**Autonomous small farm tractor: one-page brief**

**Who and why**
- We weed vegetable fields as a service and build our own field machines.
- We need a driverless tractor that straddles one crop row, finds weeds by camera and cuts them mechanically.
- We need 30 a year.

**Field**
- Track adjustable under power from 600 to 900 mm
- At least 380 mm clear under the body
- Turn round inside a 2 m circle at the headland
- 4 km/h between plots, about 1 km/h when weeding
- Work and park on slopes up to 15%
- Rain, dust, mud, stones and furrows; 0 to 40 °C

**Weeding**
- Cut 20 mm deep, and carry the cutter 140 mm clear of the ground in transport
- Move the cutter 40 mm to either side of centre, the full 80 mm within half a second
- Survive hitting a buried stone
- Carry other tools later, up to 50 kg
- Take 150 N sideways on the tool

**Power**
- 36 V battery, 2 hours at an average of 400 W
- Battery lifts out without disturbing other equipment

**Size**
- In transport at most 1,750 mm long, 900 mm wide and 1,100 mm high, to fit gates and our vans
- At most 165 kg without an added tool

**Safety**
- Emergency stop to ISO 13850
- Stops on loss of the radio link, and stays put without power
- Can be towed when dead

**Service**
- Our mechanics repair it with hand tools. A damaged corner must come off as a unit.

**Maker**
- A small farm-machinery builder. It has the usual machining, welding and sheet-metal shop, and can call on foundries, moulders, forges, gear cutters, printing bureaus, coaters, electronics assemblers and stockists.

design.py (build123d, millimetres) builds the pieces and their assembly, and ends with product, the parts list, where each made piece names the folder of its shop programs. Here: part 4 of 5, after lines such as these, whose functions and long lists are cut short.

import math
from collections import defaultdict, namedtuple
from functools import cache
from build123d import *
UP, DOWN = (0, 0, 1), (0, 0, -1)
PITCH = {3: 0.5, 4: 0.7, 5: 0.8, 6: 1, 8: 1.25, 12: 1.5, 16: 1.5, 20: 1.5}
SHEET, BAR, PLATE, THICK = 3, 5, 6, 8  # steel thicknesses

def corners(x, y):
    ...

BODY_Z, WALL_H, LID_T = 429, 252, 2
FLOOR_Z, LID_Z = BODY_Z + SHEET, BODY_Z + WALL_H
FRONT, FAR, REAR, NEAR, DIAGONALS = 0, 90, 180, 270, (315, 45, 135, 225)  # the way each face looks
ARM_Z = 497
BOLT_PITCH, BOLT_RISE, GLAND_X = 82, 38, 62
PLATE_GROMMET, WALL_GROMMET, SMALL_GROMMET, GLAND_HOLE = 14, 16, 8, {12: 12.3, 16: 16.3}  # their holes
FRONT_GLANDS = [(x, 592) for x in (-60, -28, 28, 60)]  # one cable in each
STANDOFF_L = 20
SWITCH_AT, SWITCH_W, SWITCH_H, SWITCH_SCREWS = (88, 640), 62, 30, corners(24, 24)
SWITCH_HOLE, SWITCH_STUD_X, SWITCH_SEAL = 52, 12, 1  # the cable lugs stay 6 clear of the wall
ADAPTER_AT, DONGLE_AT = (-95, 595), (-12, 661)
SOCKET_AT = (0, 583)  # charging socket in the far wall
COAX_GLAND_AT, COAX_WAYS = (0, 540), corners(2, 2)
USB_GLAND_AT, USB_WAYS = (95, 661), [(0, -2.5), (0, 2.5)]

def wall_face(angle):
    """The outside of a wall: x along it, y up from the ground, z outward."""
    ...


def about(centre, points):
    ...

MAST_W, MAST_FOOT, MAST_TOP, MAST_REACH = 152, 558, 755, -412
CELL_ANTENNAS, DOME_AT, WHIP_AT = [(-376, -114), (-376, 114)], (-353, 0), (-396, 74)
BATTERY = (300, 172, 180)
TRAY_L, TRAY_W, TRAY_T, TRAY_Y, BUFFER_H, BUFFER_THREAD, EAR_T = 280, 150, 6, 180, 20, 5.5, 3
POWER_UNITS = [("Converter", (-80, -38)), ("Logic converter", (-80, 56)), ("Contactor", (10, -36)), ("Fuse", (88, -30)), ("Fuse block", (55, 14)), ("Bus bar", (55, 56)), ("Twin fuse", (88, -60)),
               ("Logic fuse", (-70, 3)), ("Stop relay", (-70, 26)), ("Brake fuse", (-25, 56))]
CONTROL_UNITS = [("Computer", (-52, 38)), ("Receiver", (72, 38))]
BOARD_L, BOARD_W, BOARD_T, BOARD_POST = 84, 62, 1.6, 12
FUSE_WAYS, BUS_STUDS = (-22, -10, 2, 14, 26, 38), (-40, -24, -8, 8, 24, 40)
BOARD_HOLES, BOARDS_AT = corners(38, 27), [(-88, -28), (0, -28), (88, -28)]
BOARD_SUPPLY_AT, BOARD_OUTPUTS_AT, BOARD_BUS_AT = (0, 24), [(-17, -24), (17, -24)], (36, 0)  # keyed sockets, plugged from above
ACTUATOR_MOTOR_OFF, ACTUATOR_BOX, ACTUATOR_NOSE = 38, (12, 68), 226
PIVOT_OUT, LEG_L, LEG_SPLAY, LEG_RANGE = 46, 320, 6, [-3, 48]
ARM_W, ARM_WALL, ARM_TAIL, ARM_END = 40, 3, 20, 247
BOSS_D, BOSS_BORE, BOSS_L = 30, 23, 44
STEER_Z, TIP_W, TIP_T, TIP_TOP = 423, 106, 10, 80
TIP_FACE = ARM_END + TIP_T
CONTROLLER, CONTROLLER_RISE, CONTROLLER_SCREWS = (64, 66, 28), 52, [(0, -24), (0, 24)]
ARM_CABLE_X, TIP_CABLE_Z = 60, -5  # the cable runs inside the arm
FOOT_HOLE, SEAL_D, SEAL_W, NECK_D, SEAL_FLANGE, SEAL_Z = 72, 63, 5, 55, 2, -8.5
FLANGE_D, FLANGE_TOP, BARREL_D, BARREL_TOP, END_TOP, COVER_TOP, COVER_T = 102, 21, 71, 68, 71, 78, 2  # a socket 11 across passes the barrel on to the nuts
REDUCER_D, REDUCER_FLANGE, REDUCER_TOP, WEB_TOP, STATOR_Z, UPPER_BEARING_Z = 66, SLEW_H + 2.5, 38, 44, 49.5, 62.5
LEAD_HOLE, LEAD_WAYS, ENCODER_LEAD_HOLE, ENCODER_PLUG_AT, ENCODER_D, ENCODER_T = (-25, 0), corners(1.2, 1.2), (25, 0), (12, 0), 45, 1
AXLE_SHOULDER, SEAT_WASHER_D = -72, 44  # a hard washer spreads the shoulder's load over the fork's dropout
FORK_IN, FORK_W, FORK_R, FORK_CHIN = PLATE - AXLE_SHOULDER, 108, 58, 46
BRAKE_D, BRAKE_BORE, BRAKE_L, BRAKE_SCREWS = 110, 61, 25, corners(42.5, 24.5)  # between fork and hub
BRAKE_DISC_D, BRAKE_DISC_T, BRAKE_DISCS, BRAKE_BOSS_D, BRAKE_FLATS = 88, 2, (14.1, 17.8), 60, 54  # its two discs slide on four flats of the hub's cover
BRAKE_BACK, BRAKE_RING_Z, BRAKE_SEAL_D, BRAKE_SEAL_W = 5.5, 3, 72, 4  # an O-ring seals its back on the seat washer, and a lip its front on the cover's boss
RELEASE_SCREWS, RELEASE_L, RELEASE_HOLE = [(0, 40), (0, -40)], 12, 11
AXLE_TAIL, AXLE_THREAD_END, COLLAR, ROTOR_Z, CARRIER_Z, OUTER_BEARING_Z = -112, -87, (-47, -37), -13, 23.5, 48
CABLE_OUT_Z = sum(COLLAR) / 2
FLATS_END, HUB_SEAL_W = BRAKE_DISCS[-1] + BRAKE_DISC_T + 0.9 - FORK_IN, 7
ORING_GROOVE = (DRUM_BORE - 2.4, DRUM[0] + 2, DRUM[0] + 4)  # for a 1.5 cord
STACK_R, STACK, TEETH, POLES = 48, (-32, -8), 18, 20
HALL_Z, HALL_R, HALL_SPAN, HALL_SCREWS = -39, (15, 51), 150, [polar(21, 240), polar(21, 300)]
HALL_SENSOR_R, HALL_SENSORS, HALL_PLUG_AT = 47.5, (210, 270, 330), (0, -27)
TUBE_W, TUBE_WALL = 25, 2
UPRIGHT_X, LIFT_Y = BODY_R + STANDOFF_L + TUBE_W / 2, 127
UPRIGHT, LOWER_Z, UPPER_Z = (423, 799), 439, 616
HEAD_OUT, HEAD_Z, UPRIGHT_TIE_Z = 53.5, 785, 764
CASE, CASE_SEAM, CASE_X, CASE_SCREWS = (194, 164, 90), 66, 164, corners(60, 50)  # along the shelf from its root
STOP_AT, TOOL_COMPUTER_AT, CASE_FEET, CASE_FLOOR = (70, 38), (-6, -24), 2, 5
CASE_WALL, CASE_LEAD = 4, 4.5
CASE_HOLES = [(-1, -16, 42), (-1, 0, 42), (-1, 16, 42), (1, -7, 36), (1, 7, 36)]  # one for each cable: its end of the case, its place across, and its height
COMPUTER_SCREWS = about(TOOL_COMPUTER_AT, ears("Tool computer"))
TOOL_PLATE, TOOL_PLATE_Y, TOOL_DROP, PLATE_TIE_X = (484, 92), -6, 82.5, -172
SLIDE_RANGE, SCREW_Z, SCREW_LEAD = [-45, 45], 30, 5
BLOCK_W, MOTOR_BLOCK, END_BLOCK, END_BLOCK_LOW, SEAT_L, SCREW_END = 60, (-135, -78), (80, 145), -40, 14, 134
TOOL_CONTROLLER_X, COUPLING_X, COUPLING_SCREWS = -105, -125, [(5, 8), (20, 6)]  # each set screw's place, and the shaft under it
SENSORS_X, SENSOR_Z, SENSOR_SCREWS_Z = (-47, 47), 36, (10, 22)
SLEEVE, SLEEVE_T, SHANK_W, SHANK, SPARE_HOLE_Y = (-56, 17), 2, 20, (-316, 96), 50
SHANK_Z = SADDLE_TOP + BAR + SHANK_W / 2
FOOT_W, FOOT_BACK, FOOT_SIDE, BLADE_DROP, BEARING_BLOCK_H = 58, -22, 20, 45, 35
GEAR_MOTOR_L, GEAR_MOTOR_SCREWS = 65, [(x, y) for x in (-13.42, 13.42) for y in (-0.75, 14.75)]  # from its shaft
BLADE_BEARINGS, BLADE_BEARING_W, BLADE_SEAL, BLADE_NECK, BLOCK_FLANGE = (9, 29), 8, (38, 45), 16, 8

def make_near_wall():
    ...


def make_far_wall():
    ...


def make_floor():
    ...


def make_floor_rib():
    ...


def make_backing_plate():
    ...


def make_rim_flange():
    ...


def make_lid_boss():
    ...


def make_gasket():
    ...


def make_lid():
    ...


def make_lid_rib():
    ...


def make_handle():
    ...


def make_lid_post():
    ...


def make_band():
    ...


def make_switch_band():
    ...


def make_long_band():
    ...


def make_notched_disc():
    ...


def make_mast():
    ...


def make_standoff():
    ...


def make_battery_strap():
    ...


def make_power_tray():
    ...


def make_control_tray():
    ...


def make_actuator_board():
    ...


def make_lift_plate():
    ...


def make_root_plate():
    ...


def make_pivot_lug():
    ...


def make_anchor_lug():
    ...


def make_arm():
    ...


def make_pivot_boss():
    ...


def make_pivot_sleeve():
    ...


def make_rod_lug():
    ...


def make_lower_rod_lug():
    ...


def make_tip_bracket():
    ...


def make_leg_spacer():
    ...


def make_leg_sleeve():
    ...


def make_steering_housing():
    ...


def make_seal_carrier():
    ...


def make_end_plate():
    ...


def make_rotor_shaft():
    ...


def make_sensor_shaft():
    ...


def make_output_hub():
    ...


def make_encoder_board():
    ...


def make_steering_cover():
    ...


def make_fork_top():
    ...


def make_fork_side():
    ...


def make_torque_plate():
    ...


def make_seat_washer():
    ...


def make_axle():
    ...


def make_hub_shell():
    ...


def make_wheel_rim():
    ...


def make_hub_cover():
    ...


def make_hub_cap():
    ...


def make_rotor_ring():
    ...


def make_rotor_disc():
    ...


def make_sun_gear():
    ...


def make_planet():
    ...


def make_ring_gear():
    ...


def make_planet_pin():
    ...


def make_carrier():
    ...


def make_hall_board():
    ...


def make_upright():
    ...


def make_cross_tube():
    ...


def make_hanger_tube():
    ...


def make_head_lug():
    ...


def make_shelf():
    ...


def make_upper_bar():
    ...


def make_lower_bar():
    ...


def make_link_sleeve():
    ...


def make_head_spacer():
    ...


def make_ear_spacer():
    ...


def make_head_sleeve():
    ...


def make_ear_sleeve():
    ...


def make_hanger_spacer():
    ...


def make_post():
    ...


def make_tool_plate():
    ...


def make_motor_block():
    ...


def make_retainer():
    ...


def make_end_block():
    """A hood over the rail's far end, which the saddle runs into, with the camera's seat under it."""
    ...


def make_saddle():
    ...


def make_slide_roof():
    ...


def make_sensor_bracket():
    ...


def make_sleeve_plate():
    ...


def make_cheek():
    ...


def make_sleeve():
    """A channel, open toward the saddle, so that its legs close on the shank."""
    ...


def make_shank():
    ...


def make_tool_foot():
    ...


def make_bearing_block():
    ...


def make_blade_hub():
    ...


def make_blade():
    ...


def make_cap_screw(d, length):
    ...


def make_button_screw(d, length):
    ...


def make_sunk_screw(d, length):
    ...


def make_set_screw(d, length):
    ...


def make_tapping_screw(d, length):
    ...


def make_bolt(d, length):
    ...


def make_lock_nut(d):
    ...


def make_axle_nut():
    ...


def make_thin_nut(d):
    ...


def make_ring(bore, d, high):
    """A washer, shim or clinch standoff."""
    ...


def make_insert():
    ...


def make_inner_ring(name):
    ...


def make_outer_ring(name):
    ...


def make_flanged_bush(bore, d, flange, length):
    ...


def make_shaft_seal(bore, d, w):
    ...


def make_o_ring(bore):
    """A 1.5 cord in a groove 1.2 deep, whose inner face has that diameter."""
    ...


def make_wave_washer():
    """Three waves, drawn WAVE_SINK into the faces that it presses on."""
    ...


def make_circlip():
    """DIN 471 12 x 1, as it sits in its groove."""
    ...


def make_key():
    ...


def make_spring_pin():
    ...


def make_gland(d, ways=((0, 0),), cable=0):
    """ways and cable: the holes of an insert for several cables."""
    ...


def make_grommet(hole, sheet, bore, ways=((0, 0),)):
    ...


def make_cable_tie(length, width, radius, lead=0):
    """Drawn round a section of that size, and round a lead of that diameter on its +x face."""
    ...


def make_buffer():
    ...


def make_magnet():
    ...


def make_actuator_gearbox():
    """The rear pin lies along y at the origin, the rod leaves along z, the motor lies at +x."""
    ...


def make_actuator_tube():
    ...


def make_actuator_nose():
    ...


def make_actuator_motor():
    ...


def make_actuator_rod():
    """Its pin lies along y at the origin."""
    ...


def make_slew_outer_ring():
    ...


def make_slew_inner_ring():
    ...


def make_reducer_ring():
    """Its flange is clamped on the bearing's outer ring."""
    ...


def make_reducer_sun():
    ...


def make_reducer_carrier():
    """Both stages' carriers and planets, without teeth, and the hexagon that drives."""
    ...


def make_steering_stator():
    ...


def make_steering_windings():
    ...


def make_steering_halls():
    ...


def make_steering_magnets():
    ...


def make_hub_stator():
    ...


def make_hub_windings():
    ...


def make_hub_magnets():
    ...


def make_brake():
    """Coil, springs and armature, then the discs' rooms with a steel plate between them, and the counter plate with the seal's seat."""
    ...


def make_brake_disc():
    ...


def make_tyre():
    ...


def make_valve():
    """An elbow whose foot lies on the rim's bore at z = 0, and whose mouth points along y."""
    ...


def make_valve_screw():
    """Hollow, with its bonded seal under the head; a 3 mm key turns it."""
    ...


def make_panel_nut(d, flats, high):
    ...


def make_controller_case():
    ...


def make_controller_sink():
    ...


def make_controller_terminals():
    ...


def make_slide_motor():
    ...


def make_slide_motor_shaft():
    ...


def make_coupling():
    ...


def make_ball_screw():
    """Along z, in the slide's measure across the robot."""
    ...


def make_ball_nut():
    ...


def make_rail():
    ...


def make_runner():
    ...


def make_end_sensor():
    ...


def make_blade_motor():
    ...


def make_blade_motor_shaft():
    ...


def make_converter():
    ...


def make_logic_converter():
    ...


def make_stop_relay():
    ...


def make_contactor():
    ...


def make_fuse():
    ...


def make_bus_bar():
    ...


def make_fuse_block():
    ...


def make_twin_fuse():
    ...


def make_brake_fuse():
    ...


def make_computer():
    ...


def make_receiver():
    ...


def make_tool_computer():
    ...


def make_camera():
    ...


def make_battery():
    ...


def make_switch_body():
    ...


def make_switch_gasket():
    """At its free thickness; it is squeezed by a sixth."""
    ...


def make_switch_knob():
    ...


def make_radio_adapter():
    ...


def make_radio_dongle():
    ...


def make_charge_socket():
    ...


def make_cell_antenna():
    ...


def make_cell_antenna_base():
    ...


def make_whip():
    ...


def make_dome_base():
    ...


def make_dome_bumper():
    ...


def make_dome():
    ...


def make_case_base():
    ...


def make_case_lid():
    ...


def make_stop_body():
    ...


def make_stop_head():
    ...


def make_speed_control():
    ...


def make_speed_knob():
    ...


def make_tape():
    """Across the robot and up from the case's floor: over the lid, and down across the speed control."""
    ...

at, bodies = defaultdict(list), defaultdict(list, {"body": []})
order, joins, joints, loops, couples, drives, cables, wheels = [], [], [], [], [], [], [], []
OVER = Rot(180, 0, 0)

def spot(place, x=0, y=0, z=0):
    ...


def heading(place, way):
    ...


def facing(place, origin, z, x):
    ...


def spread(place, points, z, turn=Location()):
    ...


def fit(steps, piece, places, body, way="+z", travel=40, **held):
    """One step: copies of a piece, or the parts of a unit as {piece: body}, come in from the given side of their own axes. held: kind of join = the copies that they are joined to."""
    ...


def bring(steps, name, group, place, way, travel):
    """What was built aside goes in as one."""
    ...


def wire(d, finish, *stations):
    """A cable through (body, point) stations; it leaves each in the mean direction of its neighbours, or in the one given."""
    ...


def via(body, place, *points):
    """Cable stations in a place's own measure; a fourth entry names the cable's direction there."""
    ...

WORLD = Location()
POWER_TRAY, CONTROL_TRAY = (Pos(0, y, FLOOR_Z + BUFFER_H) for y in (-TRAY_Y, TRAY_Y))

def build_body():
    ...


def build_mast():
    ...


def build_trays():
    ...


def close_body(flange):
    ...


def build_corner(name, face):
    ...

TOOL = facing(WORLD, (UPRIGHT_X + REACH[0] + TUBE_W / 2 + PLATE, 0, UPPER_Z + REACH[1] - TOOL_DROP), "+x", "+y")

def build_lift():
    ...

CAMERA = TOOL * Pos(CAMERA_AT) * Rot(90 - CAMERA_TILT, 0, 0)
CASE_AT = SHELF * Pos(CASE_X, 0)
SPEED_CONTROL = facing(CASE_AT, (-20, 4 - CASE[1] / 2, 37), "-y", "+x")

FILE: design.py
def build_case():
    box, steps, stop = [], [], CASE_AT * Pos(*STOP_AT, CASE[2] - 2)
    base = fit(box, "Case", CASE_AT, "body")
    for end, y, z in CASE_HOLES:
        fit(box, "Case grommet", facing(CASE_AT, (end * (CASE[0] / 2 - 4), y, z), "+x" if end > 0 else "-x", "+y"), "body", press=base)
    control = fit(box, {"Speed control": "body", "Speed control knob": "body"}, SPEED_CONTROL, None, glue=base)
    at["Speed control knob"][-1] = SPEED_CONTROL * Pos(26, 4)
    bring(order, "case", box, CASE_AT, "+z", 150)
    fit(order, "Button screw M5x16", spread(CASE_AT, CASE_SCREWS, CASE_FLOOR), "body")
    fit(order, "Lock nut M5", spread(CASE_AT, CASE_SCREWS, -SHEET, OVER), "body", travel=15)
    fit(order, "Tool computer", CASE_AT * Pos(*TOOL_COMPUTER_AT, CASE_FLOOR), "body", travel=70)
    fit(order, "Cap screw M4x18", spread(CASE_AT, COMPUTER_SCREWS, CASE_FLOOR + EAR_T), "body")
    fit(order, "Lock nut M4", spread(CASE_AT, COMPUTER_SCREWS, -SHEET, OVER), "body", travel=15)
    lid = fit(steps, "Case lid", CASE_AT, "body")
    button = fit(steps, {"Stop button": "body", "Stop button head": "stop head"}, stop, None, travel=50)
    joints.append({"name": "stop button", "type": "slide", "on": "body", "moves": "stop head", "at": spot(stop), "axis": [0, 0, -1], "range": [0, 3], "holds_by": button})
    fit(steps, "Stop button nut", stop * Pos(0, 0, -3) * OVER, "body")
    bring(order, "case lid", steps, CASE_AT, "+z", 60)
    fit(order, "Tape", CASE_AT * Pos(-44, 0), "body", travel=100, glue=lid + control[:1])

# Rails: 36 V from the battery (30 Ah, 60 A, 16 mm2 leads) through the 60 A fuse, the main switch and the contactor to the fuse block; all returns meet on the bus bar.
#   The fuse block feeds the four leg controllers (25 A each; wheel 11 A and steering 6 A at peak), the tool's controller (10 A) and the converter (10 A),
#   whose 12 V, 20 A go to the three actuator boards (2 x 3 A, each with its 10 A fuse). The twin fuse guards the charging socket (15 A, ahead of the main switch)
#   and the logic converter (5 A, ahead of the contactor), whose 12 V, 5 A pass the logic fuses: 3 A for computer, receiver and stop relay, 2 A for the tool computer.
#   The brakes (4 x 0.5 A) have a 36 V rail of their own, from ahead of the contactor through the 4 A brake fuse and the stop relay; no motor can feed it.
# Stop: the relay stays in while both contacts of the stop button are closed, without a short between them, and the computer's watchdog pulses, which end with the radio link.
#   Its four paths, each of two contacts in series, carry the contactor's coil, the brakes' rail, and the two 12 V enable lines to the safe-torque-off inputs of all five
#   controllers; the first of these also enables the actuators' converter. When it drops, the brakes close and the bridges lose their gate supply, at any speed and whatever
#   the contactor or a program does. The contactor's mirror contact lies in the relay's reset loop, so a welded contact bars the next start.
#   Freeing the button starts nothing until the operator resets the relay.
# Leg trunk (2 x 2.5 mm2, the brake's pair, both enable lines and CAN): fuse block, bus bar and stop relay to the controller on the leg's tip, which switches the brake's return.
#   From there: wheel cable (3 x 1.5 mm2, five Hall leads and the brake's pair, which branches off) through a gland in the hollow axle,
#   steering leads (3 x 0.75 mm2 and a Hall cable), encoder cable (3.3 V and SPI).
# Actuator leads (2 x 0.75 mm2 and potentiometer): front legs, rear legs and lift each on one actuator board. Boards and trunks share the computer's CAN, at 125 kbit/s,
#   which bears stubs of 3 m; it has 120 ohms in the computer and on the last board.
#   Each bridge reports its current by a shunt and is switched off after 0.2 s over 4 A; its switches would bear a lasting stall of 10 A.
# Tool trunk (2 x 1.5 mm2, both enable lines and CAN): fuse block, bus bar and stop relay to the tool's controller, which drives slide motor and blade motor and reads both end sensors.
# To the case, each in its own sheath: Ethernet and 12 V for the tool computer, and the stop button's two loops. The camera hangs on the tool computer's USB,
#   and the knob on the case sets the blade's speed by the white lead.
# Four coaxial leads join the antennas to receiver and computer, and hang in drip loops below their gland; two USB leads join the radio adapters to the computer.
# Each cable has its own gland, grommet or hole of an insert, and gets its plug after it is threaded. No cable crosses the battery, so that it lifts straight out.
BLACK, RED, WHITE, YELLOW = "black rubber", "red plastic", "white plastic", "yellow plastic"


def unit_top(tray, units, index, x, z, y=0):
    return spot(tray, *about(units[index][1], [(x, y)])[0], TRAY_T + z)


def board_terminal(index, x, y):
    return spot(CONTROL_TRAY, *about(BOARDS_AT[index], [(x, y)])[0], BOARD_POST + BOARD_T + 12)


def inside(*points):
    """Stations on the body, with heights from the tub's underside."""
    return [("body", [x, y, BODY_Z + z]) for x, y, z in points]


def rising(point, high=30):
    return [("body", point, UP), ("body", [point[0], point[1], point[2] + high], UP)]


def falling(point, high=30):
    return [(body, p, DOWN) for body, p, _ in reversed(rising(point, high))]


def breakout(way):
    """Where the sheath of that fuse's trunk begins."""
    return unit_top(POWER_TRAY, POWER_UNITS, 4, FUSE_WAYS[way], 70, 24)


def trunk(way):
    """A trunk's first stations; its two cores go to its fuse and to the bus bar."""
    wire(3, RED, *rising(unit_top(POWER_TRAY, POWER_UNITS, 4, FUSE_WAYS[way], 14, 12), 20), ("body", breakout(way), UP))
    wire(3, BLACK, *rising(unit_top(POWER_TRAY, POWER_UNITS, 5, BUS_STUDS[way], 24), 12), ("body", breakout(way), UP))
    return rising(breakout(way), 10)


def wire_corner(name, hand, root, arm, fixed, hub, ram):
    leg, fork, case = f"{name} leg", f"{name} fork", f"{name} actuator"
    ahead, side = (math.copysign(1, v) for v in spot(root)[:2])
    inner, outer, face = -hand * GLAND_X, hand * GLAND_X, TIP_FACE
    round_battery = inside([ahead * 185, -120, 135], [ahead * 200, 0, 119]) if side > 0 else inside([ahead * 130, -135, 125])
    wire(8, BLACK, *trunk(1 + 2 * (ahead > 0) + (side < 0)), *round_battery, *via("body", root, (-60, inner, 0, "+x"), (10, inner, 0, "+x")),
         *via(leg, arm, (10, -hand * 55, -35), (45, -hand * 20, -62), (ARM_CABLE_X, 0, -25, "+z"), (ARM_CABLE_X, 0, -14, "+z"), (ARM_CABLE_X + 30, 0, 6, "+x"),
              (ARM_END - 4, 0, TIP_CABLE_Z, "+x"), (face + 2, 0, TIP_CABLE_Z, "+x"), (face + 21, 0, CONTROLLER_RISE - CONTROLLER[1] / 2, "+z")))
    board = board_terminal(2 if ahead > 0 else 0, *BOARD_OUTPUTS_AT[side > 0])
    round_battery = inside([ahead * 195, 90, 144], [ahead * 190, -60, 144], [ahead * 120, -170, 109]) if side < 0 else inside([ahead * 95, 165, 114])
    wire(5, BLACK, *rising(board, 50), *round_battery, *via("body", root, (-60, outer, 0, "+x"), (8, outer, 0, "+x"), (24, hand * 86, -4), (20, hand * 135, -28), (0, hand * 150, -5)),
         *via(case, ram, (ACTUATOR_MOTOR_OFF + 6, 0, -8, "+z"), (ACTUATOR_MOTOR_OFF + 6, 0, ACTUATOR_BOX[0] - 4, "+z")))
    terminals = lambda z: (face + 14, hand * (CONTROLLER[0] / 2 + 8), CONTROLLER_RISE + z, "+y" if hand > 0 else "-y")
    for k, (colour, lead) in enumerate(zip(("red", "yellow", "green", "black"), about(LEAD_HOLE, LEAD_WAYS))):
        wire(1.8, f"{colour} plastic", *via(leg, arm, terminals(-22.4 + 6.4 * k), (face + 26, hand * (56 + 2 * k), 22 + 7 * k), (LEG_L - 24 + 2 * k, hand * 26, 21 + 3 * k)),
             *via(leg, fixed, (*lead, COVER_TOP + 3, "-z"), (*lead, STATOR_Z + 14.5, "-z")))
    wire(4, WHITE, *via(leg, arm, terminals(9.6), (face + 38, hand * 62, 58), (LEG_L + 16, hand * 24, 36)), *via(leg, fixed, (*ENCODER_LEAD_HOLE, COVER_TOP + 4, "-z"), (*ENCODER_LEAD_HOLE, COVER_TOP - 3, "-z")))
    wire(1.5, WHITE, *via(leg, fixed, (*ENCODER_LEAD_HOLE, COVER_TOP - 3, "-z"), (ENCODER_PLUG_AT[0] + 5, 0, END_TOP + ENCODER_T + 1, "-x")))
    out = -ahead * math.copysign(1, -heading(hub, "+x")[0])  # the hub's x that points away from the body
    plug = arm * Pos(LEG_L + 74, 0, 6) * Rot(0, 122, 0)
    wire(13, BLACK, *via(leg, plug, (0, 0, -24, "+z"), (0, 0, 24, "+z")))  # the wheel cable's screw-on plug and socket
    wire(14.5, "nickel", *via(leg, plug, (0, 0, -7, "+z"), (0, 0, 7, "+z")))  # their coupling ring
    wire(7, BLACK, *via(leg, arm, (face + 14, -hand * 20, CONTROLLER_RISE + CONTROLLER[1] / 2, "+z"), (face + 38, -hand * 14, 101), (LEG_L + 10, -hand * 5, 58)),
         *via(leg, plug, (0, 0, -32, "+z"), (0, 0, 32, "+z")), *via(leg, arm, (LEG_L + 138 - 17 * ahead, 0, -68)),
         *via(fork, hub, (out * 122, 190, -70), (out * 85, 140, -100), (out * 105, 50, -130), (out * 42, 5, AXLE_TAIL - 58), (0, 0, AXLE_TAIL - 25, "+z"), (0, 0, AXLE_TAIL + 12, "+z")))
    wire(3, BLACK, *via(fork, hub, (out * 105, 50, -130), (out * 88, 18, -FORK_IN - 18), (out * BRAKE_D / 2, 0, 7 - FORK_IN, "-x" if out > 0 else "+x")))
    for k, (x, y) in enumerate(corners(1.15, 1.15)):  # the cores lie loose in the axle, and leave it by a nylon bush
        ends = [(8 * (k - 1), 32, STACK[0] - 6)] if k < 3 else [(-14, 21, CABLE_OUT_Z + 2), (-22, -2, HALL_Z + 3), (-17, -24, HALL_Z + 3), (*HALL_PLUG_AT, HALL_Z + 1.5)]
        wire(2.2, WHITE, *via(fork, hub, (x, y, AXLE_TAIL + 12, "+z"), (x, y, CABLE_OUT_Z - 7 - y, "+z"), (x, 7 + y, CABLE_OUT_Z - y, "+y"), (x, 16, CABLE_OUT_Z - y, "+y"), *ends))


def wire_body():
    side, rear = wall_face(NEAR), wall_face(REAR)
    power = lambda index, x, z, y=0: unit_top(POWER_TRAY, POWER_UNITS, index, x, z, y)
    control = lambda index, x, z, y=0: unit_top(CONTROL_TRAY, CONTROL_UNITS, index, x, z, y)
    pole = lambda x: [x * 120, -55, FLOOR_Z + BATTERY[2] + 12]
    stud = lambda x, way: via("body", side, (SWITCH_AT[0] + SWITCH_STUD_X * x, SWITCH_AT[1], -16, way))
    wire(8, RED, *rising(pole(1), 8), *inside([120, -110, 217], [112, -200, 144]), *falling(power(3, 18, 30)))
    wire(8, RED, *rising(power(3, -18, 30)), *inside([88, -235, 184]), *stud(1, "+z"))
    wire(8, RED, *stud(-1, "-z"), *inside([50, -235, 194]), *falling(power(2, 13, 66)))
    wire(8, RED, *rising(power(2, -13, 66), 10), *inside([5, -190, 126]), *falling(power(4, -40, 24), 45))
    wire(8, BLACK, *rising(pole(-1), 8), *inside([-110, -110, 217], [-10, -130, 154]), *falling(power(5, -40, 24)))
    wire(4, BLACK, *rising(power(5, -24, 24)), *inside([-5, -150, 109]), *falling(power(0, 29.5, 32)))
    wire(4, RED, *rising(power(4, FUSE_WAYS[0], 14, 12), 45), *inside([-10, -185, 150]), *falling(power(0, 29.5, 32, -16), 50))
    wire(4, RED, *stud(-1, "-z"), *inside([70, -262, 164]), *falling(power(6, -15, 24, -5)))
    wire(4, RED, *rising(power(6, 15, 24, -5), 50), *inside([30, -215, 160], [-35, -150, 134]), *falling(power(1, 20, 20, -6)))
    wire(4, BLACK, *rising(power(5, -8, 24)), *inside([0, -112, 107]), *falling(power(1, 20, 20, 8)))
    wire(3, RED, *rising(power(1, -20, 20, -8), 20), *inside([-104, -154, 98]), *falling(power(7, -15, 24), 20))
    wire(3, RED, *rising(power(7, 15, 24, 5), 45), *inside([-50, -165, 124]), *falling(power(8, 28, 60), 10))
    wire(4, BLACK, *rising(power(8, 14, 60), 15), *inside([-25, -185, 135]), *falling(power(2, 0, 56, 14), 20))  # to the contactor's coil
    wire(3, WHITE, *rising(power(8, 7, 60, -6), 28), *inside([-32, -198, 146]), *falling(power(2, 0, 56, -14), 34))  # its mirror contact
    wire(3, RED, *rising(power(2, 13, 66), 22), *inside([6, -166, 142]), *falling(power(9, 0, 24, -7), 50))  # the brakes' rail
    wire(3, RED, *rising(power(9, 0, 24, 7), 62), *inside([-38, -130, 130]), *falling(power(8, 21, 60, 6), 22))
    wire(4, YELLOW, *rising(power(8, -8, 60, 6), 36), *inside([-30, -142, 140]), *(("body", breakout(way), (1, 0, 0)) for way in range(1, 6)))  # brakes' rail and enable lines, into each trunk
    wire(2.5, YELLOW, *rising(power(8, -16, 60, -6), 14), *inside([-84, -180, 118]), *falling(power(0, 0, 26, 20), 45))  # the converter's enable
    charger = [195, -120, BODY_Z + 165]
    wire(7, BLACK, *via("body", wall_face(FAR), (*SOCKET_AT, -22, "-z")), *inside([60, 210, 170], [195, 110, 165]), ("body", charger, (0, -1, 0)))
    wire(4, RED, ("body", charger, (0, -1, 0)), *inside([150, -215, 130]), *falling(power(6, 15, 24, 5)))
    wire(4, RED, *rising(power(6, -15, 24, 5), 15), *falling(power(3, -18, 30), 15))
    wire(4, BLACK, ("body", charger, (0, -1, 0)), *inside([150, -140, 120]), *falling(power(5, 40, 24)))
    behind = lambda height: inside([-170, -125, height], [-205, 0, height], [-170, 120, height])  # round the battery's rear end
    for k in range(len(BOARDS_AT)):
        wire(6, RED, *rising(power(0, -29.5, 32, 12 * k - 12), 50), *behind(155 + 8 * k), *falling(board_terminal(k, *BOARD_SUPPLY_AT), 80))
        wire(3, WHITE, *rising(control(0, 57, 48, 8 * k - 8), 10), *inside([BOARDS_AT[k][0] / 2 + 10, 195, 122]), *falling(board_terminal(k, *BOARD_BUS_AT), 45))
    wire(3, WHITE, *rising(control(0, 57, 48, 15), 30), *inside([120, 140, 150], [185, 60, 150], [175, -100, 140]), *(("body", breakout(way), (-1, 0, 0)) for way in (5, 1)))
    wire(5, BLACK, *rising(power(7, 8, 24, 5), 75), *behind(180), *falling(control(0, -57, 48), 60))
    wire(3, WHITE, *rising(power(8, -28, 60), 30), *behind(188), *falling(control(0, -57, 48, 10), 60))  # watchdog and reset
    wire(4, BLACK, *rising(control(0, 57, 48, 22), 10), *inside([30, 235, 99]), *falling(control(1, -25, 24), 25))
    for k, (antenna, stud_l) in enumerate(((DOME_AT, 14), (WHIP_AT, 14), (CELL_ANTENNAS[0], 16), (CELL_ANTENNAS[1], 16))):
        x, y = about(COAX_GLAND_AT, COAX_WAYS)[k]
        end = control(1, 20 * k - 10, 24) if k < 2 else control(0, -57, 48, 32 * k - 80)
        wire(3, BLACK, ("body", [*antenna, MAST_TOP - stud_l], DOWN), *inside([-352, antenna[1] * 0.4, 244]),
             *via("body", rear, (24 - 6 * k, y + 10, 62), (24 - 6 * k, y - 36, 66), (x, y - 14, 50), (x, y, 27, "-z"), (x, y, -12, "-z")), *inside([-210, 110 + 6 * k, 174]), *falling(end, 50))
    plugs = (ADAPTER_AT[0], ADAPTER_AT[1] + 61, 8, "+y"), (DONGLE_AT[0] - 26, DONGLE_AT[1], 8, "-x")
    for k, plug in enumerate(plugs):
        x, y = about(USB_GLAND_AT, USB_WAYS)[k]
        wire(4, BLACK, *via("body", side, plug, (-115, LID_Z - 9 + 4 * k, 10), (-150, LID_Z - 12 + 4 * k, 40)), *via("body", wall_face(225), (x, y, 27, "-z"), (x, y, -15, "-z")),
             *behind(200 + 5 * k), *falling(control(0, -57 + 114 * k, 48, -26), 60))


def wire_lift(rams):
    front, frame = wall_face(FRONT), "tool frame"
    power = lambda index, x, z, y=0: unit_top(POWER_TRAY, POWER_UNITS, index, x, z, y)
    low_gland = lambda side: via("body", front, (side * GLAND_X, ARM_Z, -55, "+z"), (side * GLAND_X, ARM_Z, STANDOFF_L + 12, "+z"))
    high_gland = lambda k: via("body", front, (*FRONT_GLANDS[k], -25, "+z"), (*FRONT_GLANDS[k], 26, "+z"))
    grommet = lambda k: via("body", CASE_AT, *((CASE_HOLES[k][0] * CASE[0] / 2 + x, *CASE_HOLES[k][1:], "+x") for x in ((0, 14) if CASE_HOLES[k][0] < 0 else (-14, 0))))
    for side, ram in rams.items():
        y, case, face = side * LIFT_Y, f"{'left' if side > 0 else 'right'} lift actuator", UPRIGHT_X + TUBE_W / 2 + 2
        wire(4, BLACK, *rising(board_terminal(1, *BOARD_OUTPUTS_AT[side > 0]), 60), *inside([120, 125, 164], [215, side * 40 + 30, 164]), *high_gland(-1 if side > 0 else 0),
             *inside([360, side * 88, 172], [368, side * 96, 222], [358, side * 116, 280]), *via("body", WORLD, (face, y, UPRIGHT_TIE_Z - 8, "+z"), (face, y, UPRIGHT[1], "+z")),
             *inside([358, y, 412], [385, y, 416]), *via(case, ram, (ACTUATOR_MOTOR_OFF + 6, 0, ACTUATOR_BOX[0] - 4, "+z")))
    conduit, plug = (-146, 62, 4), [(-262, -72, -28), (-254, -100, -6)]
    wire(5.5, BLACK, *trunk(5), *inside([160, -120, 112], [215, -75, 74]), *low_gland(-1), *inside([385, -88, 110]), *via("right upper link", WORLD, (440, -101, 615), (590, -101, 640)),
         *via(frame, TOOL, (-104, 62, -14), (-122, 68, 10), conduit))
    wire(12, BLACK, *via(frame, TOOL, conduit, (-215, 36, -14), (-270, 2, -30)))  # corrugated conduit
    wire(5.5, RED, *via(frame, TOOL, (-270, 2, -30), (-276, -38, -36), plug[0]))
    wire(11, BLACK, *via(frame, TOOL, *plug))  # the trunk's plug, where the head comes off
    wire(5.5, WHITE, *via(frame, TOOL, plug[1], (-236, -118, 30), (-190, -104, 62), (-166, -58, 76), (TOOL_CONTROLLER_X - CONTROLLER[0] / 2 - 8, -3.2, BLOCK_W + 14, "+x")))
    wire(CASE_LEAD, WHITE, *rising(unit_top(CONTROL_TRAY, CONTROL_UNITS, 0, 57, 48, -16), 20), *inside([120, 160, 144], [185, 90, 100]), *low_gland(1), *inside([385, 90, 124], [384, 92, 214], [366, 55, 254]),
         *grommet(2), *via("body", CASE_AT, (-45, 0, CASE_FLOOR + 30, "-z")))
    wire(CASE_LEAD, RED, *rising(power(7, 15, 24, -5), 70), *inside([110, -125, 163], [200, -60, 163]), *high_gland(1), *inside([378, -50, 166], [388, -90, 204], [366, -55, 254]),
         *grommet(0), *via("body", CASE_AT, (-45, -20, CASE_FLOOR + 30, "-z")))
    wire(CASE_LEAD, BLACK, *rising(power(8, 0, 60), 40), *inside([110, -125, 171], [185, -60, 171], [215, 20, 165]), *high_gland(2), *inside([384, 50, 166], [394, 88, 204], [362, 62, 244], [360, 16, 258]),
         *grommet(1), *via("body", CASE_AT, (0, 30, 44), (STOP_AT[0] - 20, STOP_AT[1], 34), (*STOP_AT, CASE[2] - 36, "+z")))
    wire(CASE_LEAD, RED, *via("body", CASE_AT, (40, -4, 24, "+x")), *grommet(4), *via("body", CASE_AT, (122, 20, 5), (90, 55, -42), (-40, 88, -46)),
         *via("left upper link", WORLD, (422, 92, 620), (470, 98, 630), (590, 101, 644)), *via(frame, TOOL, (104, 62, -14), (100, 10, -14), (88, -46, -14), (74, -66, 0), (73, -66, 20)), *via(frame, CAMERA, (-15, 0, 14, "+x")))
    wire(CASE_LEAD, BLACK, *via("body", CASE_AT, (40, -14, 24, "+x")), *grommet(3), *via("body", CASE_AT, (116, -38, 34), (100, -86, 32), (60, -88, 30)), *via("body", SPEED_CONTROL, (52, -8, 8, "-x")))
    wire(3, WHITE, *via("body", SPEED_CONTROL, (52, 6, 8, "+x")), *via("right upper link", WORLD, (556, -112, 668), (570, -151, 662), (600, -152, 624), (622, -152, 630), (640, -151, 676), (668, -135, 678)),
         *via(frame, TOOL, (-125, 62, 22), (-112, 58, 66), (TOOL_CONTROLLER_X - 2, CONTROLLER[1] / 2, BLOCK_W + 14, "-y")))
    edge = TOOL_CONTROLLER_X - CONTROLLER[0] / 2 - 8
    wire(6, BLACK, *via(frame, TOOL, (edge, 16, BLOCK_W + 14, "-x"), (edge - 22, 32, BLOCK_W + 2), (edge - 18, 42, 40), (edge - 15, 28.5, SCREW_Z, "-y")))
    sag = [(edge - 15, -60, 74), (-122, -112, 68), (-90, -135, 60)]
    wire(10, BLACK, *via(frame, TOOL, *sag))  # corrugated conduit on the blade motor's lead
    wire(4, BLACK, *via(frame, TOOL, (edge, -16, BLOCK_W + 14, "-x"), *sag),
         *via("saddle", TOOL, (-20, -110, 45), (18, -170, 52), (22, SHANK[0] + 40, 62), (80, SHANK[0], 68), (FOOT_SIDE + GEAR_MOTOR_L + 15, SHANK[0] - 26, SHANK_Z), (FOOT_SIDE + GEAR_MOTOR_L, SHANK[0] - BLADE_DROP + 7, SHANK_Z, "-x")))
    for k, x in enumerate(SENSORS_X):
        wire(3, WHITE, *via(frame, TOOL, (x, BLOCK_W / 2 + SHEET + 17, SENSOR_Z, "+y"), (x - 22, 61 + 4 * k, 42), (-85, 58 + 4 * k, 66), (TOOL_CONTROLLER_X + 12 - 8 * k, CONTROLLER[1] / 2, BLOCK_W + 14, "-y")))


CORNERS = dict(zip(("front right", "front left", "rear left", "rear right"), DIAGONALS))


def lay_out():
    flange = build_body()
    build_mast()
    for name, face in CORNERS.items():
        build_corner(name, face)
    wire_lift(build_lift())
    build_case()
    build_trays()
    wire_body()
    close_body(flange)


def copies(piece, shape):
    return [place * shape for place in at[piece]]


if __name__ == "__main__":
    lay_out()
    assembly = Compound(children=[
        *copies("Floor", make_floor()),  # Floor
        *copies("Near wall", make_near_wall()),  # Near wall
        *copies("Far wall", make_far_wall()),  # Far wall
        *copies("Backing plate", make_backing_plate()),  # Backing plate
        *copies("Floor rib", make_floor_rib()),  # Floor rib
        *copies("Rim flange", make_rim_flange()),  # Rim flange
        *copies("Lid boss", make_lid_boss()),  # Lid boss
        *copies("Band", make_band()),  # Band
        *copies("Switch band", make_switch_band()),  # Switch band
        *copies("Long band", make_long_band()),  # Long band
        *copies("Notched disc", make_notched_disc()),  # Notched disc
        *copies("Gasket", make_gasket()),  # Gasket
        *copies("Lid", make_lid()),  # Lid
        *copies("Lid rib", make_lid_rib()),  # Lid rib
        *copies("Handle", make_handle()),  # Handle
        *copies("Lid post", make_lid_post()),  # Lid post
        *copies("Mast", make_mast()),  # Mast
        *copies("Stand-off", make_standoff()),  # Stand-off
        *copies("Battery strap", make_battery_strap()),  # Battery strap
        *copies("Power tray", make_power_tray()),  # Power tray
        *copies("Control tray", make_control_tray()),  # Control tray
        *copies("Actuator board", make_actuator_board()),  # Actuator board
        *copies("Root plate", make_root_plate()),  # Root plate
        *copies("Pivot lug", make_pivot_lug()),  # Pivot lug
        *copies("Anchor lug", make_anchor_lug()),  # Anchor lug
        *copies("Arm", make_arm()),  # Arm
        *copies("Pivot boss", make_pivot_boss()),  # Pivot boss
        *copies("Tip bracket", make_tip_bracket()),  # Tip bracket
        *copies("Rod lug", make_rod_lug()),  # Rod lug
        *copies("Lower rod lug", make_lower_rod_lug()),  # Lower rod lug
        *copies("Pivot sleeve", make_pivot_sleeve()),  # Pivot sleeve
        *copies("Rod spacer", make_leg_spacer()),  # Rod spacer
        *copies("Anchor spacer", make_leg_spacer()),  # Anchor spacer
        *copies("Steering housing", make_steering_housing()),  # Steering housing
        *copies("Seal carrier", make_seal_carrier()),  # Seal carrier
        *copies("End plate", make_end_plate()),  # End plate
        *copies("Rotor shaft", make_rotor_shaft()),  # Rotor shaft
        *copies("Sensor shaft", make_sensor_shaft()),  # Sensor shaft
        *copies("Output hub", make_output_hub()),  # Output hub
        *copies("Encoder board", make_encoder_board()),  # Encoder board
        *copies("Steering cover", make_steering_cover()),  # Steering cover
        *copies("Fork top", make_fork_top()),  # Fork top
        *copies("Fork side", make_fork_side()),  # Fork side
        *copies("Torque plate", make_torque_plate()),  # Torque plate
        *copies("Seat washer", make_seat_washer()),  # Seat washer
        *copies("Axle", make_axle()),  # Axle
        *copies("Hub shell", make_hub_shell()),  # Hub shell
        *copies("Wheel rim", make_wheel_rim()),  # Wheel rim
        *copies("Hub cover", make_hub_cover()),  # Hub cover
        *copies("Hub cap", make_hub_cap()),  # Hub cap
        *copies("Rotor ring", make_rotor_ring()),  # Rotor ring
        *copies("Rotor disc", make_rotor_disc()),  # Rotor disc
        *copies("Sun gear", make_sun_gear()),  # Sun gear
        *copies("Planet", make_planet()),  # Planet
        *copies("Ring gear", make_ring_gear()),  # Ring gear
        *copies("Planet pin", make_planet_pin()),  # Planet pin
        *copies("Carrier", make_carrier()),  # Carrier
        *copies("Hall board", make_hall_board()),  # Hall board
        *copies("Upright", make_upright()),  # Upright
        *copies("Cross tube", make_cross_tube()),  # Cross tube
        *copies("Hanger tube", make_hanger_tube()),  # Hanger tube
        *copies("Lift plate", make_lift_plate()),  # Lift plate
        *copies("Head lug", make_head_lug()),  # Head lug
        *copies("Shelf", make_shelf()),  # Shelf
        *copies("Upper bar", make_upper_bar()),  # Upper bar
        *copies("Lower bar", make_lower_bar()),  # Lower bar
        *copies("Link sleeve", make_link_sleeve()),  # Link sleeve
        *copies("Head spacer", make_head_spacer()),  # Head spacer
        *copies("Ear spacer", make_ear_spacer()),  # Ear spacer
        *copies("Leg sleeve", make_leg_sleeve()),  # Leg sleeve
        *copies("Head sleeve", make_head_sleeve()),  # Head sleeve
        *copies("Ear sleeve", make_ear_sleeve()),  # Ear sleeve
        *copies("Hanger spacer", make_hanger_spacer()),  # Hanger spacer
        *copies("Retainer", make_retainer()),  # Retainer
        *copies("Post", make_post()),  # Post
        *copies("Tool plate", make_tool_plate()),  # Tool plate
        *copies("Motor block", make_motor_block()),  # Motor block
        *copies("End block", make_end_block()),  # End block
        *copies("Saddle", make_saddle()),  # Saddle
        *copies("Slide roof", make_slide_roof()),  # Slide roof
        *copies("Sensor bracket", make_sensor_bracket()),  # Sensor bracket
        *copies("Sleeve plate", make_sleeve_plate()),  # Sleeve plate
        *copies("Cheek", make_cheek()),  # Cheek
        *copies("Sleeve", make_sleeve()),  # Sleeve
        *copies("Shank", make_shank()),  # Shank
        *copies("Tool foot", make_tool_foot()),  # Tool foot
        *copies("Blade bearing block", make_bearing_block()),  # Blade bearing block
        *copies("Blade hub", make_blade_hub()),  # Blade hub
        *copies("Blade", make_blade()),  # Blade
        *copies("Tyre", make_tyre()),  # Tyre
        *copies("Valve", make_valve()),  # Valve
        *copies("Valve screw", make_valve_screw()),  # Valve screw
        *copies("Spring pin", make_spring_pin()),  # Spring pin
        *copies("Axle bush", make_ring(6.4, 8, 11)),  # Axle bush
        *copies("Actuator gearbox", make_actuator_gearbox()),  # Actuator gearbox
        *copies("Actuator tube", make_actuator_tube()),  # Actuator tube
        *copies("Actuator nose", make_actuator_nose()),  # Actuator nose
        *copies("Actuator motor", make_actuator_motor()),  # Actuator motor
        *copies("Actuator rod", make_actuator_rod()),  # Actuator rod
        *copies("Lift actuator gearbox", make_actuator_gearbox()),  # Lift actuator gearbox
        *copies("Lift actuator tube", make_actuator_tube()),  # Lift actuator tube
        *copies("Lift actuator nose", make_actuator_nose()),  # Lift actuator nose
        *copies("Lift actuator motor", make_actuator_motor()),  # Lift actuator motor
        *copies("Lift actuator rod", make_actuator_rod()),  # Lift actuator rod
        *copies("Leg bush", make_flanged_bush(20, BOSS_BORE, 30, 16.5)),  # Leg bush
        *copies("Link bush", make_flanged_bush(12, 14, 20, 12)),  # Link bush
        *copies("Slewing outer ring", make_slew_outer_ring()),  # Slewing outer ring
        *copies("Slewing inner ring", make_slew_inner_ring()),  # Slewing inner ring
        *copies("Steering seal", make_shaft_seal(NECK_D, SEAL_D, SEAL_W)),  # Steering seal
        *copies("Hub seal", make_shaft_seal(25, 40, HUB_SEAL_W)),  # Hub seal
        *copies("Blade seal", make_shaft_seal(BLADE_NECK, 28, BLADE_SEAL[1] - BLADE_SEAL[0])),  # Blade seal
        *copies("Circlip", make_circlip()),  # Circlip
        *copies("Reducer ring", make_reducer_ring()),  # Reducer ring
        *copies("Reducer sun", make_reducer_sun()),  # Reducer sun
        *copies("Reducer carrier", make_reducer_carrier()),  # Reducer carrier
        *copies("Steering stator", make_steering_stator()),  # Steering stator
        *copies("Steering windings", make_steering_windings()),  # Steering windings
        *copies("Steering Hall sensors", make_steering_halls()),  # Steering Hall sensors
        *copies("Steering magnets", make_steering_magnets()),  # Steering magnets
        *copies("Hub stator", make_hub_stator()),  # Hub stator
        *copies("Hub windings", make_hub_windings()),  # Hub windings
        *copies("Hub magnets", make_hub_magnets()),  # Hub magnets
        *copies("Wheel brake", make_brake()),  # Wheel brake
        *copies("Wheel brake disc", make_brake_disc()),  # Wheel brake disc
        *copies("Brake release screw", make_cap_screw(5, RELEASE_L)),  # Brake release screw
        *copies("Brake seal", make_shaft_seal(BRAKE_BOSS_D, BRAKE_SEAL_D, BRAKE_SEAL_W)),  # Brake seal
        *copies("Brake O-ring", make_o_ring(SEAT_WASHER_D)),  # Brake O-ring
        *copies("Key", make_key()),  # Key
        *copies("Wave washer", make_wave_washer()),  # Wave washer
        *copies("Shim 8x12", make_ring(8.1, 12, 1)),  # Shim 8x12
        *copies("Large washer M12", make_ring(13, 37, 3)),  # Large washer M12
        *copies("Motor controller", make_controller_case()),  # Motor controller
        *copies("Controller heat sink", make_controller_sink()),  # Controller heat sink
        *copies("Controller terminals", make_controller_terminals()),  # Controller terminals
        *copies("Slide motor", make_slide_motor()),  # Slide motor
        *copies("Slide motor shaft", make_slide_motor_shaft()),  # Slide motor shaft
        *copies("Coupling", make_coupling()),  # Coupling
        *copies("Ball screw", make_ball_screw()),  # Ball screw
        *copies("Ball nut", make_ball_nut()),  # Ball nut
        *copies("Rail", make_rail()),  # Rail
        *copies("Runner", make_runner()),  # Runner
        *copies("End sensor", make_end_sensor()),  # End sensor
        *copies("Blade motor", make_blade_motor()),  # Blade motor

        *copies("Blade motor shaft", make_blade_motor_shaft()),  # Blade motor shaft
        *copies("Battery", make_battery()),  # Battery
        *copies("Fuse", make_fuse()),  # Fuse
        *copies("Contactor", make_contactor()),  # Contactor
        *copies("Fuse block", make_fuse_block()),  # Fuse block
        *copies("Twin fuse", make_twin_fuse()),  # Twin fuse
        *copies("Bus bar", make_bus_bar()),  # Bus bar
        *copies("Converter", make_converter()),  # Converter
        *copies("Logic converter", make_logic_converter()),  # Logic converter
        *copies("Logic fuse", make_twin_fuse()),  # Logic fuse
        *copies("Stop relay", make_stop_relay()),  # Stop relay
        *copies("Brake fuse", make_brake_fuse()),  # Brake fuse
        *copies("Computer", make_computer()),  # Computer
        *copies("Receiver", make_receiver()),  # Receiver
        *copies("Tool computer", make_tool_computer()),  # Tool computer
        *copies("Camera", make_camera()),  # Camera
        *copies("Rubber mount", make_buffer()),  # Rubber mount
        *copies("Plate grommet", make_grommet(PLATE_GROMMET, PLATE, 10)),  # Plate grommet
        *copies("Grommet", make_grommet(WALL_GROMMET, SHEET, 8.5)),  # Grommet
        *copies("Bracket grommet", make_grommet(PLATE_GROMMET, TIP_T, 10)),  # Bracket grommet
        *copies("Case grommet", make_grommet(SMALL_GROMMET, CASE_WALL, CASE_LEAD)),  # Case grommet
        *copies("Small grommet", make_grommet(SMALL_GROMMET, COVER_T, 4)),  # Small grommet
        *copies("Lead bush", make_grommet(SMALL_GROMMET, COVER_T, 1.8, LEAD_WAYS)),  # Lead bush
        *copies("Main switch", make_switch_body()),  # Main switch
        *copies("Main switch knob", make_switch_knob()),  # Main switch knob
        *copies("Main switch gasket", make_switch_gasket()),  # Main switch gasket
        *copies("Charging socket", make_charge_socket()),  # Charging socket
        *copies("Socket nut", make_panel_nut(20, 26, 5)),  # Socket nut
        *copies("Radio adapter", make_radio_adapter()),  # Radio adapter
        *copies("Radio dongle", make_radio_dongle()),  # Radio dongle
        *copies("Cell antenna", make_cell_antenna()),  # Cell antenna
        *copies("Cell antenna base", make_cell_antenna_base()),  # Cell antenna base
        *copies("Whip antenna", make_whip()),  # Whip antenna
        *copies("Dome", make_dome()),  # Dome
        *copies("Dome bumper", make_dome_bumper()),  # Dome bumper
        *copies("Dome base", make_dome_base()),  # Dome base
        *copies("Case", make_case_base()),  # Case
        *copies("Case lid", make_case_lid()),  # Case lid
        *copies("Stop button", make_stop_body()),  # Stop button
        *copies("Stop button head", make_stop_head()),  # Stop button head
        *copies("Stop button nut", make_panel_nut(16, 19, 4)),  # Stop button nut
        *copies("Speed control", make_speed_control()),  # Speed control
        *copies("Speed control knob", make_speed_knob()),  # Speed control knob
        *copies("Tape", make_tape()),  # Tape
        *copies("Upright tie", make_cable_tie(TUBE_W, TUBE_W, 1.5 * TUBE_WALL, 4)),  # Upright tie
        *copies("Plate tie", make_cable_tie(TOOL_PLATE[1], PLATE, 0)),  # Plate tie
        *copies("Cap screw M3x6", make_cap_screw(3, 6)),  # Cap screw M3x6
        *copies("Cap screw M3x12", make_cap_screw(3, 12)),  # Cap screw M3x12
        *copies("Cap screw M3x16", make_cap_screw(3, 16)),  # Cap screw M3x16
        *copies("Cap screw M4x10", make_cap_screw(4, 10)),  # Cap screw M4x10
        *copies("Cap screw M4x12", make_cap_screw(4, 12)),  # Cap screw M4x12
        *copies("Cap screw M4x16", make_cap_screw(4, 16)),  # Cap screw M4x16
        *copies("Cap screw M4x18", make_cap_screw(4, 18)),  # Cap screw M4x18
        *copies("Cap screw M4x30", make_cap_screw(4, 30)),  # Cap screw M4x30
        *copies("Cap screw M4x35", make_cap_screw(4, 35)),  # Cap screw M4x35
        *copies("Cap screw M4x45", make_cap_screw(4, 45)),  # Cap screw M4x45
        *copies("Cap screw M5x8", make_cap_screw(5, 8)),  # Cap screw M5x8
        *copies("Cap screw M5x16", make_cap_screw(5, 16)),  # Cap screw M5x16
        *copies("Button screw M3x5", make_button_screw(3, 5)),  # Button screw M3x5
        *copies("Button screw M3x6", make_button_screw(3, 6)),  # Button screw M3x6
        *copies("Button screw M3x8", make_button_screw(3, 8)),  # Button screw M3x8
        *copies("Button screw M4x8", make_button_screw(4, 8)),  # Button screw M4x8
        *copies("Button screw M4x10", make_button_screw(4, 10)),  # Button screw M4x10
        *copies("Button screw M5x12", make_button_screw(5, 12)),  # Button screw M5x12
        *copies("Button screw M5x16", make_button_screw(5, 16)),  # Button screw M5x16
        *copies("Button screw M8x12", make_button_screw(8, 12)),  # Button screw M8x12
        *copies("Button screw M8x20", make_button_screw(8, 20)),  # Button screw M8x20
        *copies("Button screw M8x40", make_button_screw(8, 40)),  # Button screw M8x40
        *copies("Bolt M6x12", make_bolt(6, 12)),  # Bolt M6x12
        *copies("Shear bolt", make_bolt(4, 40)),  # Shear bolt
        *copies("Bolt M6x45", make_bolt(6, 45)),  # Bolt M6x45
        *copies("Bolt M6x60", make_bolt(6, 60)),  # Bolt M6x60
        *copies("Bolt M8x40", make_bolt(8, 40)),  # Bolt M8x40
        *copies("Bolt M8x50", make_bolt(8, 50)),  # Bolt M8x50
        *copies("Bolt M8x60", make_bolt(8, 60)),  # Bolt M8x60
        *copies("Bolt M12x110", make_bolt(12, 110)),  # Bolt M12x110
        *copies("Lock nut M4", make_lock_nut(4)),  # Lock nut M4
        *copies("Lock nut M5", make_lock_nut(5)),  # Lock nut M5
        *copies("Lock nut M6", make_lock_nut(6)),  # Lock nut M6
        *copies("Lock nut M8", make_lock_nut(8)),  # Lock nut M8
        *copies("Lock nut M12", make_lock_nut(12)),  # Lock nut M12
        *copies("Band screw", make_button_screw(4, 10)),  # Band screw
        *copies("Cap plug", make_button_screw(3, 5)),  # Cap plug
        *copies("Thin nut M12", make_thin_nut(12)),  # Thin nut M12
        *copies("Thin nut M16", make_thin_nut(16)),  # Thin nut M16
        *copies("Axle nut", make_axle_nut()),  # Axle nut
        *copies("Thin nut M8x1", make_thin_nut(8)),  # Thin nut M8x1
        *copies("Sunk screw M3x8", make_sunk_screw(3, 8)),  # Sunk screw M3x8
        *copies("Sunk screw M4x30", make_sunk_screw(4, 30)),  # Sunk screw M4x30
        *copies("Set screw M4x6", make_set_screw(4, 6)),  # Set screw M4x6
        *copies("Tapping screw 2.9x9.5", make_tapping_screw(2.9, 9.5)),  # Tapping screw 2.9x9.5
        *copies("Tapping screw 4.2x16", make_tapping_screw(4.2, 16)),  # Tapping screw 4.2x16
        *copies("Washer M8", make_ring(8.4, 16, 1.6)),  # Washer M8
        *copies("Washer M6", make_ring(6.4, 12, 1.6)),  # Washer M6
        *copies("Clinch standoff", make_ring(3, 4.2, BOARD_POST)),  # Clinch standoff
        *copies("Insert M3", make_insert()),  # Insert M3
        *copies("Gland M12", make_gland(12)),  # Gland M12
        *copies("Gland M16", make_gland(16)),  # Gland M16
        *copies("Coax gland", make_gland(16, COAX_WAYS, 3)),  # Coax gland
        *copies("USB gland", make_gland(16, USB_WAYS, 4)),  # USB gland
        *copies("Gland nut M12", make_panel_nut(12, 15, 2.8)),  # Gland nut M12
        *copies("Gland nut M16", make_panel_nut(16, 19, 2.8)),  # Gland nut M16
        *copies("Sensor magnet", make_magnet()),  # Sensor magnet
        *copies("O-ring", make_o_ring(ORING_GROOVE[0])),  # O-ring
        *copies("Bearing 608 inner ring", make_inner_ring("608")),  # Bearing 608 inner ring
        *copies("Bearing 608 outer ring", make_outer_ring("608")),  # Bearing 608 outer ring
        *copies("Bearing 6001 inner ring", make_inner_ring("6001")),  # Bearing 6001 inner ring
        *copies("Bearing 6001 outer ring", make_outer_ring("6001")),  # Bearing 6001 outer ring
        *copies("Bearing 6005 inner ring", make_inner_ring("6005")),  # Bearing 6005 inner ring
        *copies("Bearing 6005 outer ring", make_outer_ring("6005")),  # Bearing 6005 outer ring
        *copies("Bearing 6801 inner ring", make_inner_ring("6801")),  # Bearing 6801 inner ring
        *copies("Bearing 6801 outer ring", make_outer_ring("6801")),  # Bearing 6801 outer ring
        *copies("Bearing 6902 inner ring", make_inner_ring("6902")),  # Bearing 6902 inner ring
        *copies("Bearing 6902 outer ring", make_outer_ring("6902")),  # Bearing 6902 outer ring
    ])

    def made(folder, material, finish, **more):
        return {"folder": folder, "material": material, "finish": finish, **more}

    def bought(name, material, finish, grams, **more):
        return {"bought": name, "material": material, "finish": finish, "grams": grams, **more}

    def nuts(mouths, d, length, pitch=None):
        return [{"male": False, "d": d, "pitch": pitch or PITCH[d], "from": [x, y, z], "to": [x, y, z + length]} for x, y, z in mouths]

    def stud(d, pitch, length):
        return {"male": True, "d": d, "pitch": pitch, "from": [0, 0, 0], "to": [0, 0, -length]}

    def each_corner(joint, values):
        return {f"{name} {joint}": value for name, value in zip(CORNERS, values)}

    STEEL, STRONG_STEEL, ALUMINIUM, STAINLESS, ANODISED = "mild steel S235", "structural steel S355", "aluminium 6061-T6", "stainless steel 420", "black anodised"
    TEAL, BLUE, MAGENTA, WHITE_PAINT, PALE = "#08679f paint", "#0a5fcb paint", "#e8136f paint", "#f4f1ea paint", "#dfe0e8 paint"
    ACTUATOR = "electric linear actuator 12 V 3 A, 2500 N, static 7500 N, 3.5 mm/s, stroke 100, 10 mm steel eyes, with end switches and potentiometer"
    LIFT_ACTUATOR = "electric linear actuator 12 V 3 A, 1500 N, static 4500 N, 6 mm/s, stroke 100, 10 mm steel eyes, with end switches and potentiometer"
    SLEWING = "bolted crossed roller bearing 35 x 95 x 15, static 22.3 kN"
    REDUCER = "two-stage planetary reducer set 66 x 23 with flange 95, 63 to 1, case-hardened, greased, 30 N m, peak 90, hollow"
    BRAKE = "sealed twin-disc spring-applied holding brake 40 N m, 36 V 18 W with varistor, 110 x 25, with captive release screws"
    TORQUE_MOTOR = "frameless servo motor 60 x 10 with lead pads, bore 33, 36 V 60 W, 0.5 N m, peak 1.6, Hall sensors"
    HUB_MOTOR = "frameless outer-rotor motor 96 x 24, 36 V 150 W, 4.6 N m"
    CONTROLLER_UNIT = "potted two-channel brushless servo controller 36 V, 2 x 20 A, CAN, with two safe-torque-off inputs and a brake switch on its own supply"
    SLIDE_MOTOR = "brushless motor 57 mm, square flange, pilot 25, 36 V 50 W, 0.16 N m, 3000 rpm, Hall sensors"
    BALL_SCREW = "ball screw and nut 10 x 5, thread 212 long"
    RAIL = "wide miniature rail and two carriages MGW15C, stainless, 210 long, static 9.2 kN each"
    GEAR_MOTOR = "sealed brushless spur gear motor 37 x 65 with D shaft, 36 V 20 W, 140 rpm, 1.4 N m, Hall sensors"
    MAIN_SWITCH = "rotary battery switch 48 V 200 A"
    CELL_ANTENNA = "cellular antenna 62 x 214, M12 stud"
    DOME = "multi-band satellite antenna 132 mm, 16 mm stud"
    PROTECTIVE_CASE = "protective case 194 x 164 x 90 with latched lid"
    STOP_BUTTON = "emergency stop button 16 mm, 27 mm head, twist release, 2 NC"
    SPEED_UNIT = "PWM speed control 12 V 5 A with knob"

    product = {
        "name": "Autonomous small farm tractor",
        "yearly": 30,
        "pieces": {
            "Floor": made("floor", STEEL, TEAL),
            "Near wall": made("near_wall", STEEL, TEAL),
            "Far wall": made("far_wall", STEEL, TEAL),
            "Backing plate": made("backing_plate", STEEL, TEAL),
            "Floor rib": made("floor_rib", STEEL, TEAL),
            "Rim flange": made("rim_flange", STEEL, TEAL),
            "Lid boss": made("lid_boss", STEEL, TEAL),
            "Band": made("band", "aluminium 5052-H32", MAGENTA),
            "Switch band": made("switch_band", "aluminium 5052-H32", MAGENTA),
            "Long band": made("long_band", "aluminium 5052-H32", MAGENTA),
            "Notched disc": made("notched_disc", STEEL, WHITE_PAINT),
            "Gasket": made("gasket", "foam", "black foam"),
            "Lid": made("lid", STEEL, PALE),
            "Lid rib": made("lid_rib", STEEL, PALE),
            "Handle": made("handle", STEEL, PALE),
            "Lid post": made("lid_post", "PA12", "#0a62f0 plastic"),
            "Mast": made("mast", STRONG_STEEL, BLUE),
            "Stand-off": made("standoff", ALUMINIUM, "aluminium"),
            "Battery strap": made("battery_strap", "aluminium 5052-H32", "aluminium"),
            "Power tray": made("power_tray", "aluminium 5052-H32", "aluminium"),
            "Control tray": made("control_tray", "aluminium 5052-H32", "aluminium"),
            "Actuator board": made("actuator_board", "FR4", "green"),
            "Root plate": made("root_plate", STRONG_STEEL, WHITE_PAINT),
            "Pivot lug": made("pivot_lug", STRONG_STEEL, WHITE_PAINT),
            "Anchor lug": made("anchor_lug", STRONG_STEEL, WHITE_PAINT),
            "Arm": made("arm", STRONG_STEEL, TEAL),
            "Pivot boss": made("pivot_boss", STRONG_STEEL, TEAL),
            "Tip bracket": made("tip_bracket", STRONG_STEEL, TEAL),
            "Rod lug": made("rod_lug", STRONG_STEEL, TEAL),
            "Lower rod lug": made("lower_rod_lug", STRONG_STEEL, TEAL),
            "Pivot sleeve": made("pivot_sleeve", STAINLESS, "stainless steel"),
            "Rod spacer": made("leg_spacer", "acetal (POM)", "white plastic"),
            "Anchor spacer": made("leg_spacer", "acetal (POM)", "blue plastic"),
            "Steering housing": made("steering_housing", ALUMINIUM, ANODISED),
            "Seal carrier": made("seal_carrier", ALUMINIUM, ANODISED),
            "End plate": made("end_plate", ALUMINIUM, ANODISED),
            "Rotor shaft": made("rotor_shaft", "stainless steel 303", "stainless steel"),
            "Sensor shaft": made("sensor_shaft", "brass C360", "brass"),
            "Output hub": made("output_hub", "aluminium 7075-T6", "aluminium"),
            "Encoder board": made("encoder_board", "FR4", "green"),
            "Steering cover": made("steering_cover", "PA12", "black plastic"),
            "Fork top": made("fork_top", STRONG_STEEL, TEAL),
            "Fork side": made("fork_side", STRONG_STEEL, TEAL),
            "Torque plate": made("torque_plate", STRONG_STEEL, TEAL),
            "Seat washer": made("seat_washer", "wear steel 450 HB", "blackened steel"),
            "Axle": made("axle", "alloy steel 42CrMo4", "blackened steel"),
            "Hub shell": made("hub_shell", "aluminium A356", "black paint"),
            "Wheel rim": made("wheel_rim", ALUMINIUM, "aluminium", inside="black paint"),
            "Hub cover": made("hub_cover", ALUMINIUM, ANODISED),
            "Hub cap": made("hub_cap", ALUMINIUM, "aluminium"),
            "Rotor ring": made("rotor_ring", STRONG_STEEL, "zinc steel"),
            "Rotor disc": made("rotor_disc", ALUMINIUM, "aluminium"),
            "Sun gear": made("sun_gear", "alloy steel 42CrMo4", "steel"),
            "Planet": made("planet", "PA6", "white plastic"),
            "Ring gear": made("ring_gear", "steel C45", "steel"),
            "Planet pin": made("planet_pin", "steel C45", "steel"),
            "Carrier": made("carrier", "steel C45", "steel"),
            "Hall board": made("hall_board", "FR4", "green"),
            "Upright": made("upright", STRONG_STEEL, BLUE),
            "Cross tube": made("cross_tube", STRONG_STEEL, BLUE),
            "Hanger tube": made("hanger_tube", STRONG_STEEL, BLUE),
            "Lift plate": made("lift_plate", STRONG_STEEL, TEAL),
            "Head lug": made("head_lug", STRONG_STEEL, BLUE),
            "Shelf": made("shelf", STEEL, BLUE),
            "Upper bar": made("upper_bar", STRONG_STEEL, BLUE),
            "Lower bar": made("lower_bar", STRONG_STEEL, BLUE),
            "Link sleeve": made("link_sleeve", STAINLESS, "stainless steel"),
            "Head spacer": made("head_spacer", "acetal (POM)", "white plastic"),
            "Ear spacer": made("ear_spacer", "acetal (POM)", "white plastic"),
            "Leg sleeve": made("leg_sleeve", "alloy steel 42CrMo4", "zinc steel"),
            "Head sleeve": made("head_sleeve", "steel C45", "zinc steel"),
            "Ear sleeve": made("ear_sleeve", "steel C45", "zinc steel"),
            "Hanger spacer": made("hanger_spacer", ALUMINIUM, "aluminium"),
            "Retainer": made("retainer", STEEL, "zinc steel"),
            "Post": made("post", STRONG_STEEL, BLUE),
            "Tool plate": made("tool_plate", STRONG_STEEL, BLUE),
            "Motor block": made("motor_block", ALUMINIUM, "aluminium"),
            "End block": made("end_block", "PA12", "#d9d2cc plastic"),
            "Saddle": made("saddle", ALUMINIUM, "aluminium"),
            "Slide roof": made("slide_roof", STEEL, "zinc steel"),
            "Sensor bracket": made("sensor_bracket", "PA12", "#6fd36a plastic"),
            "Sleeve plate": made("sleeve_plate", STRONG_STEEL, "zinc steel"),
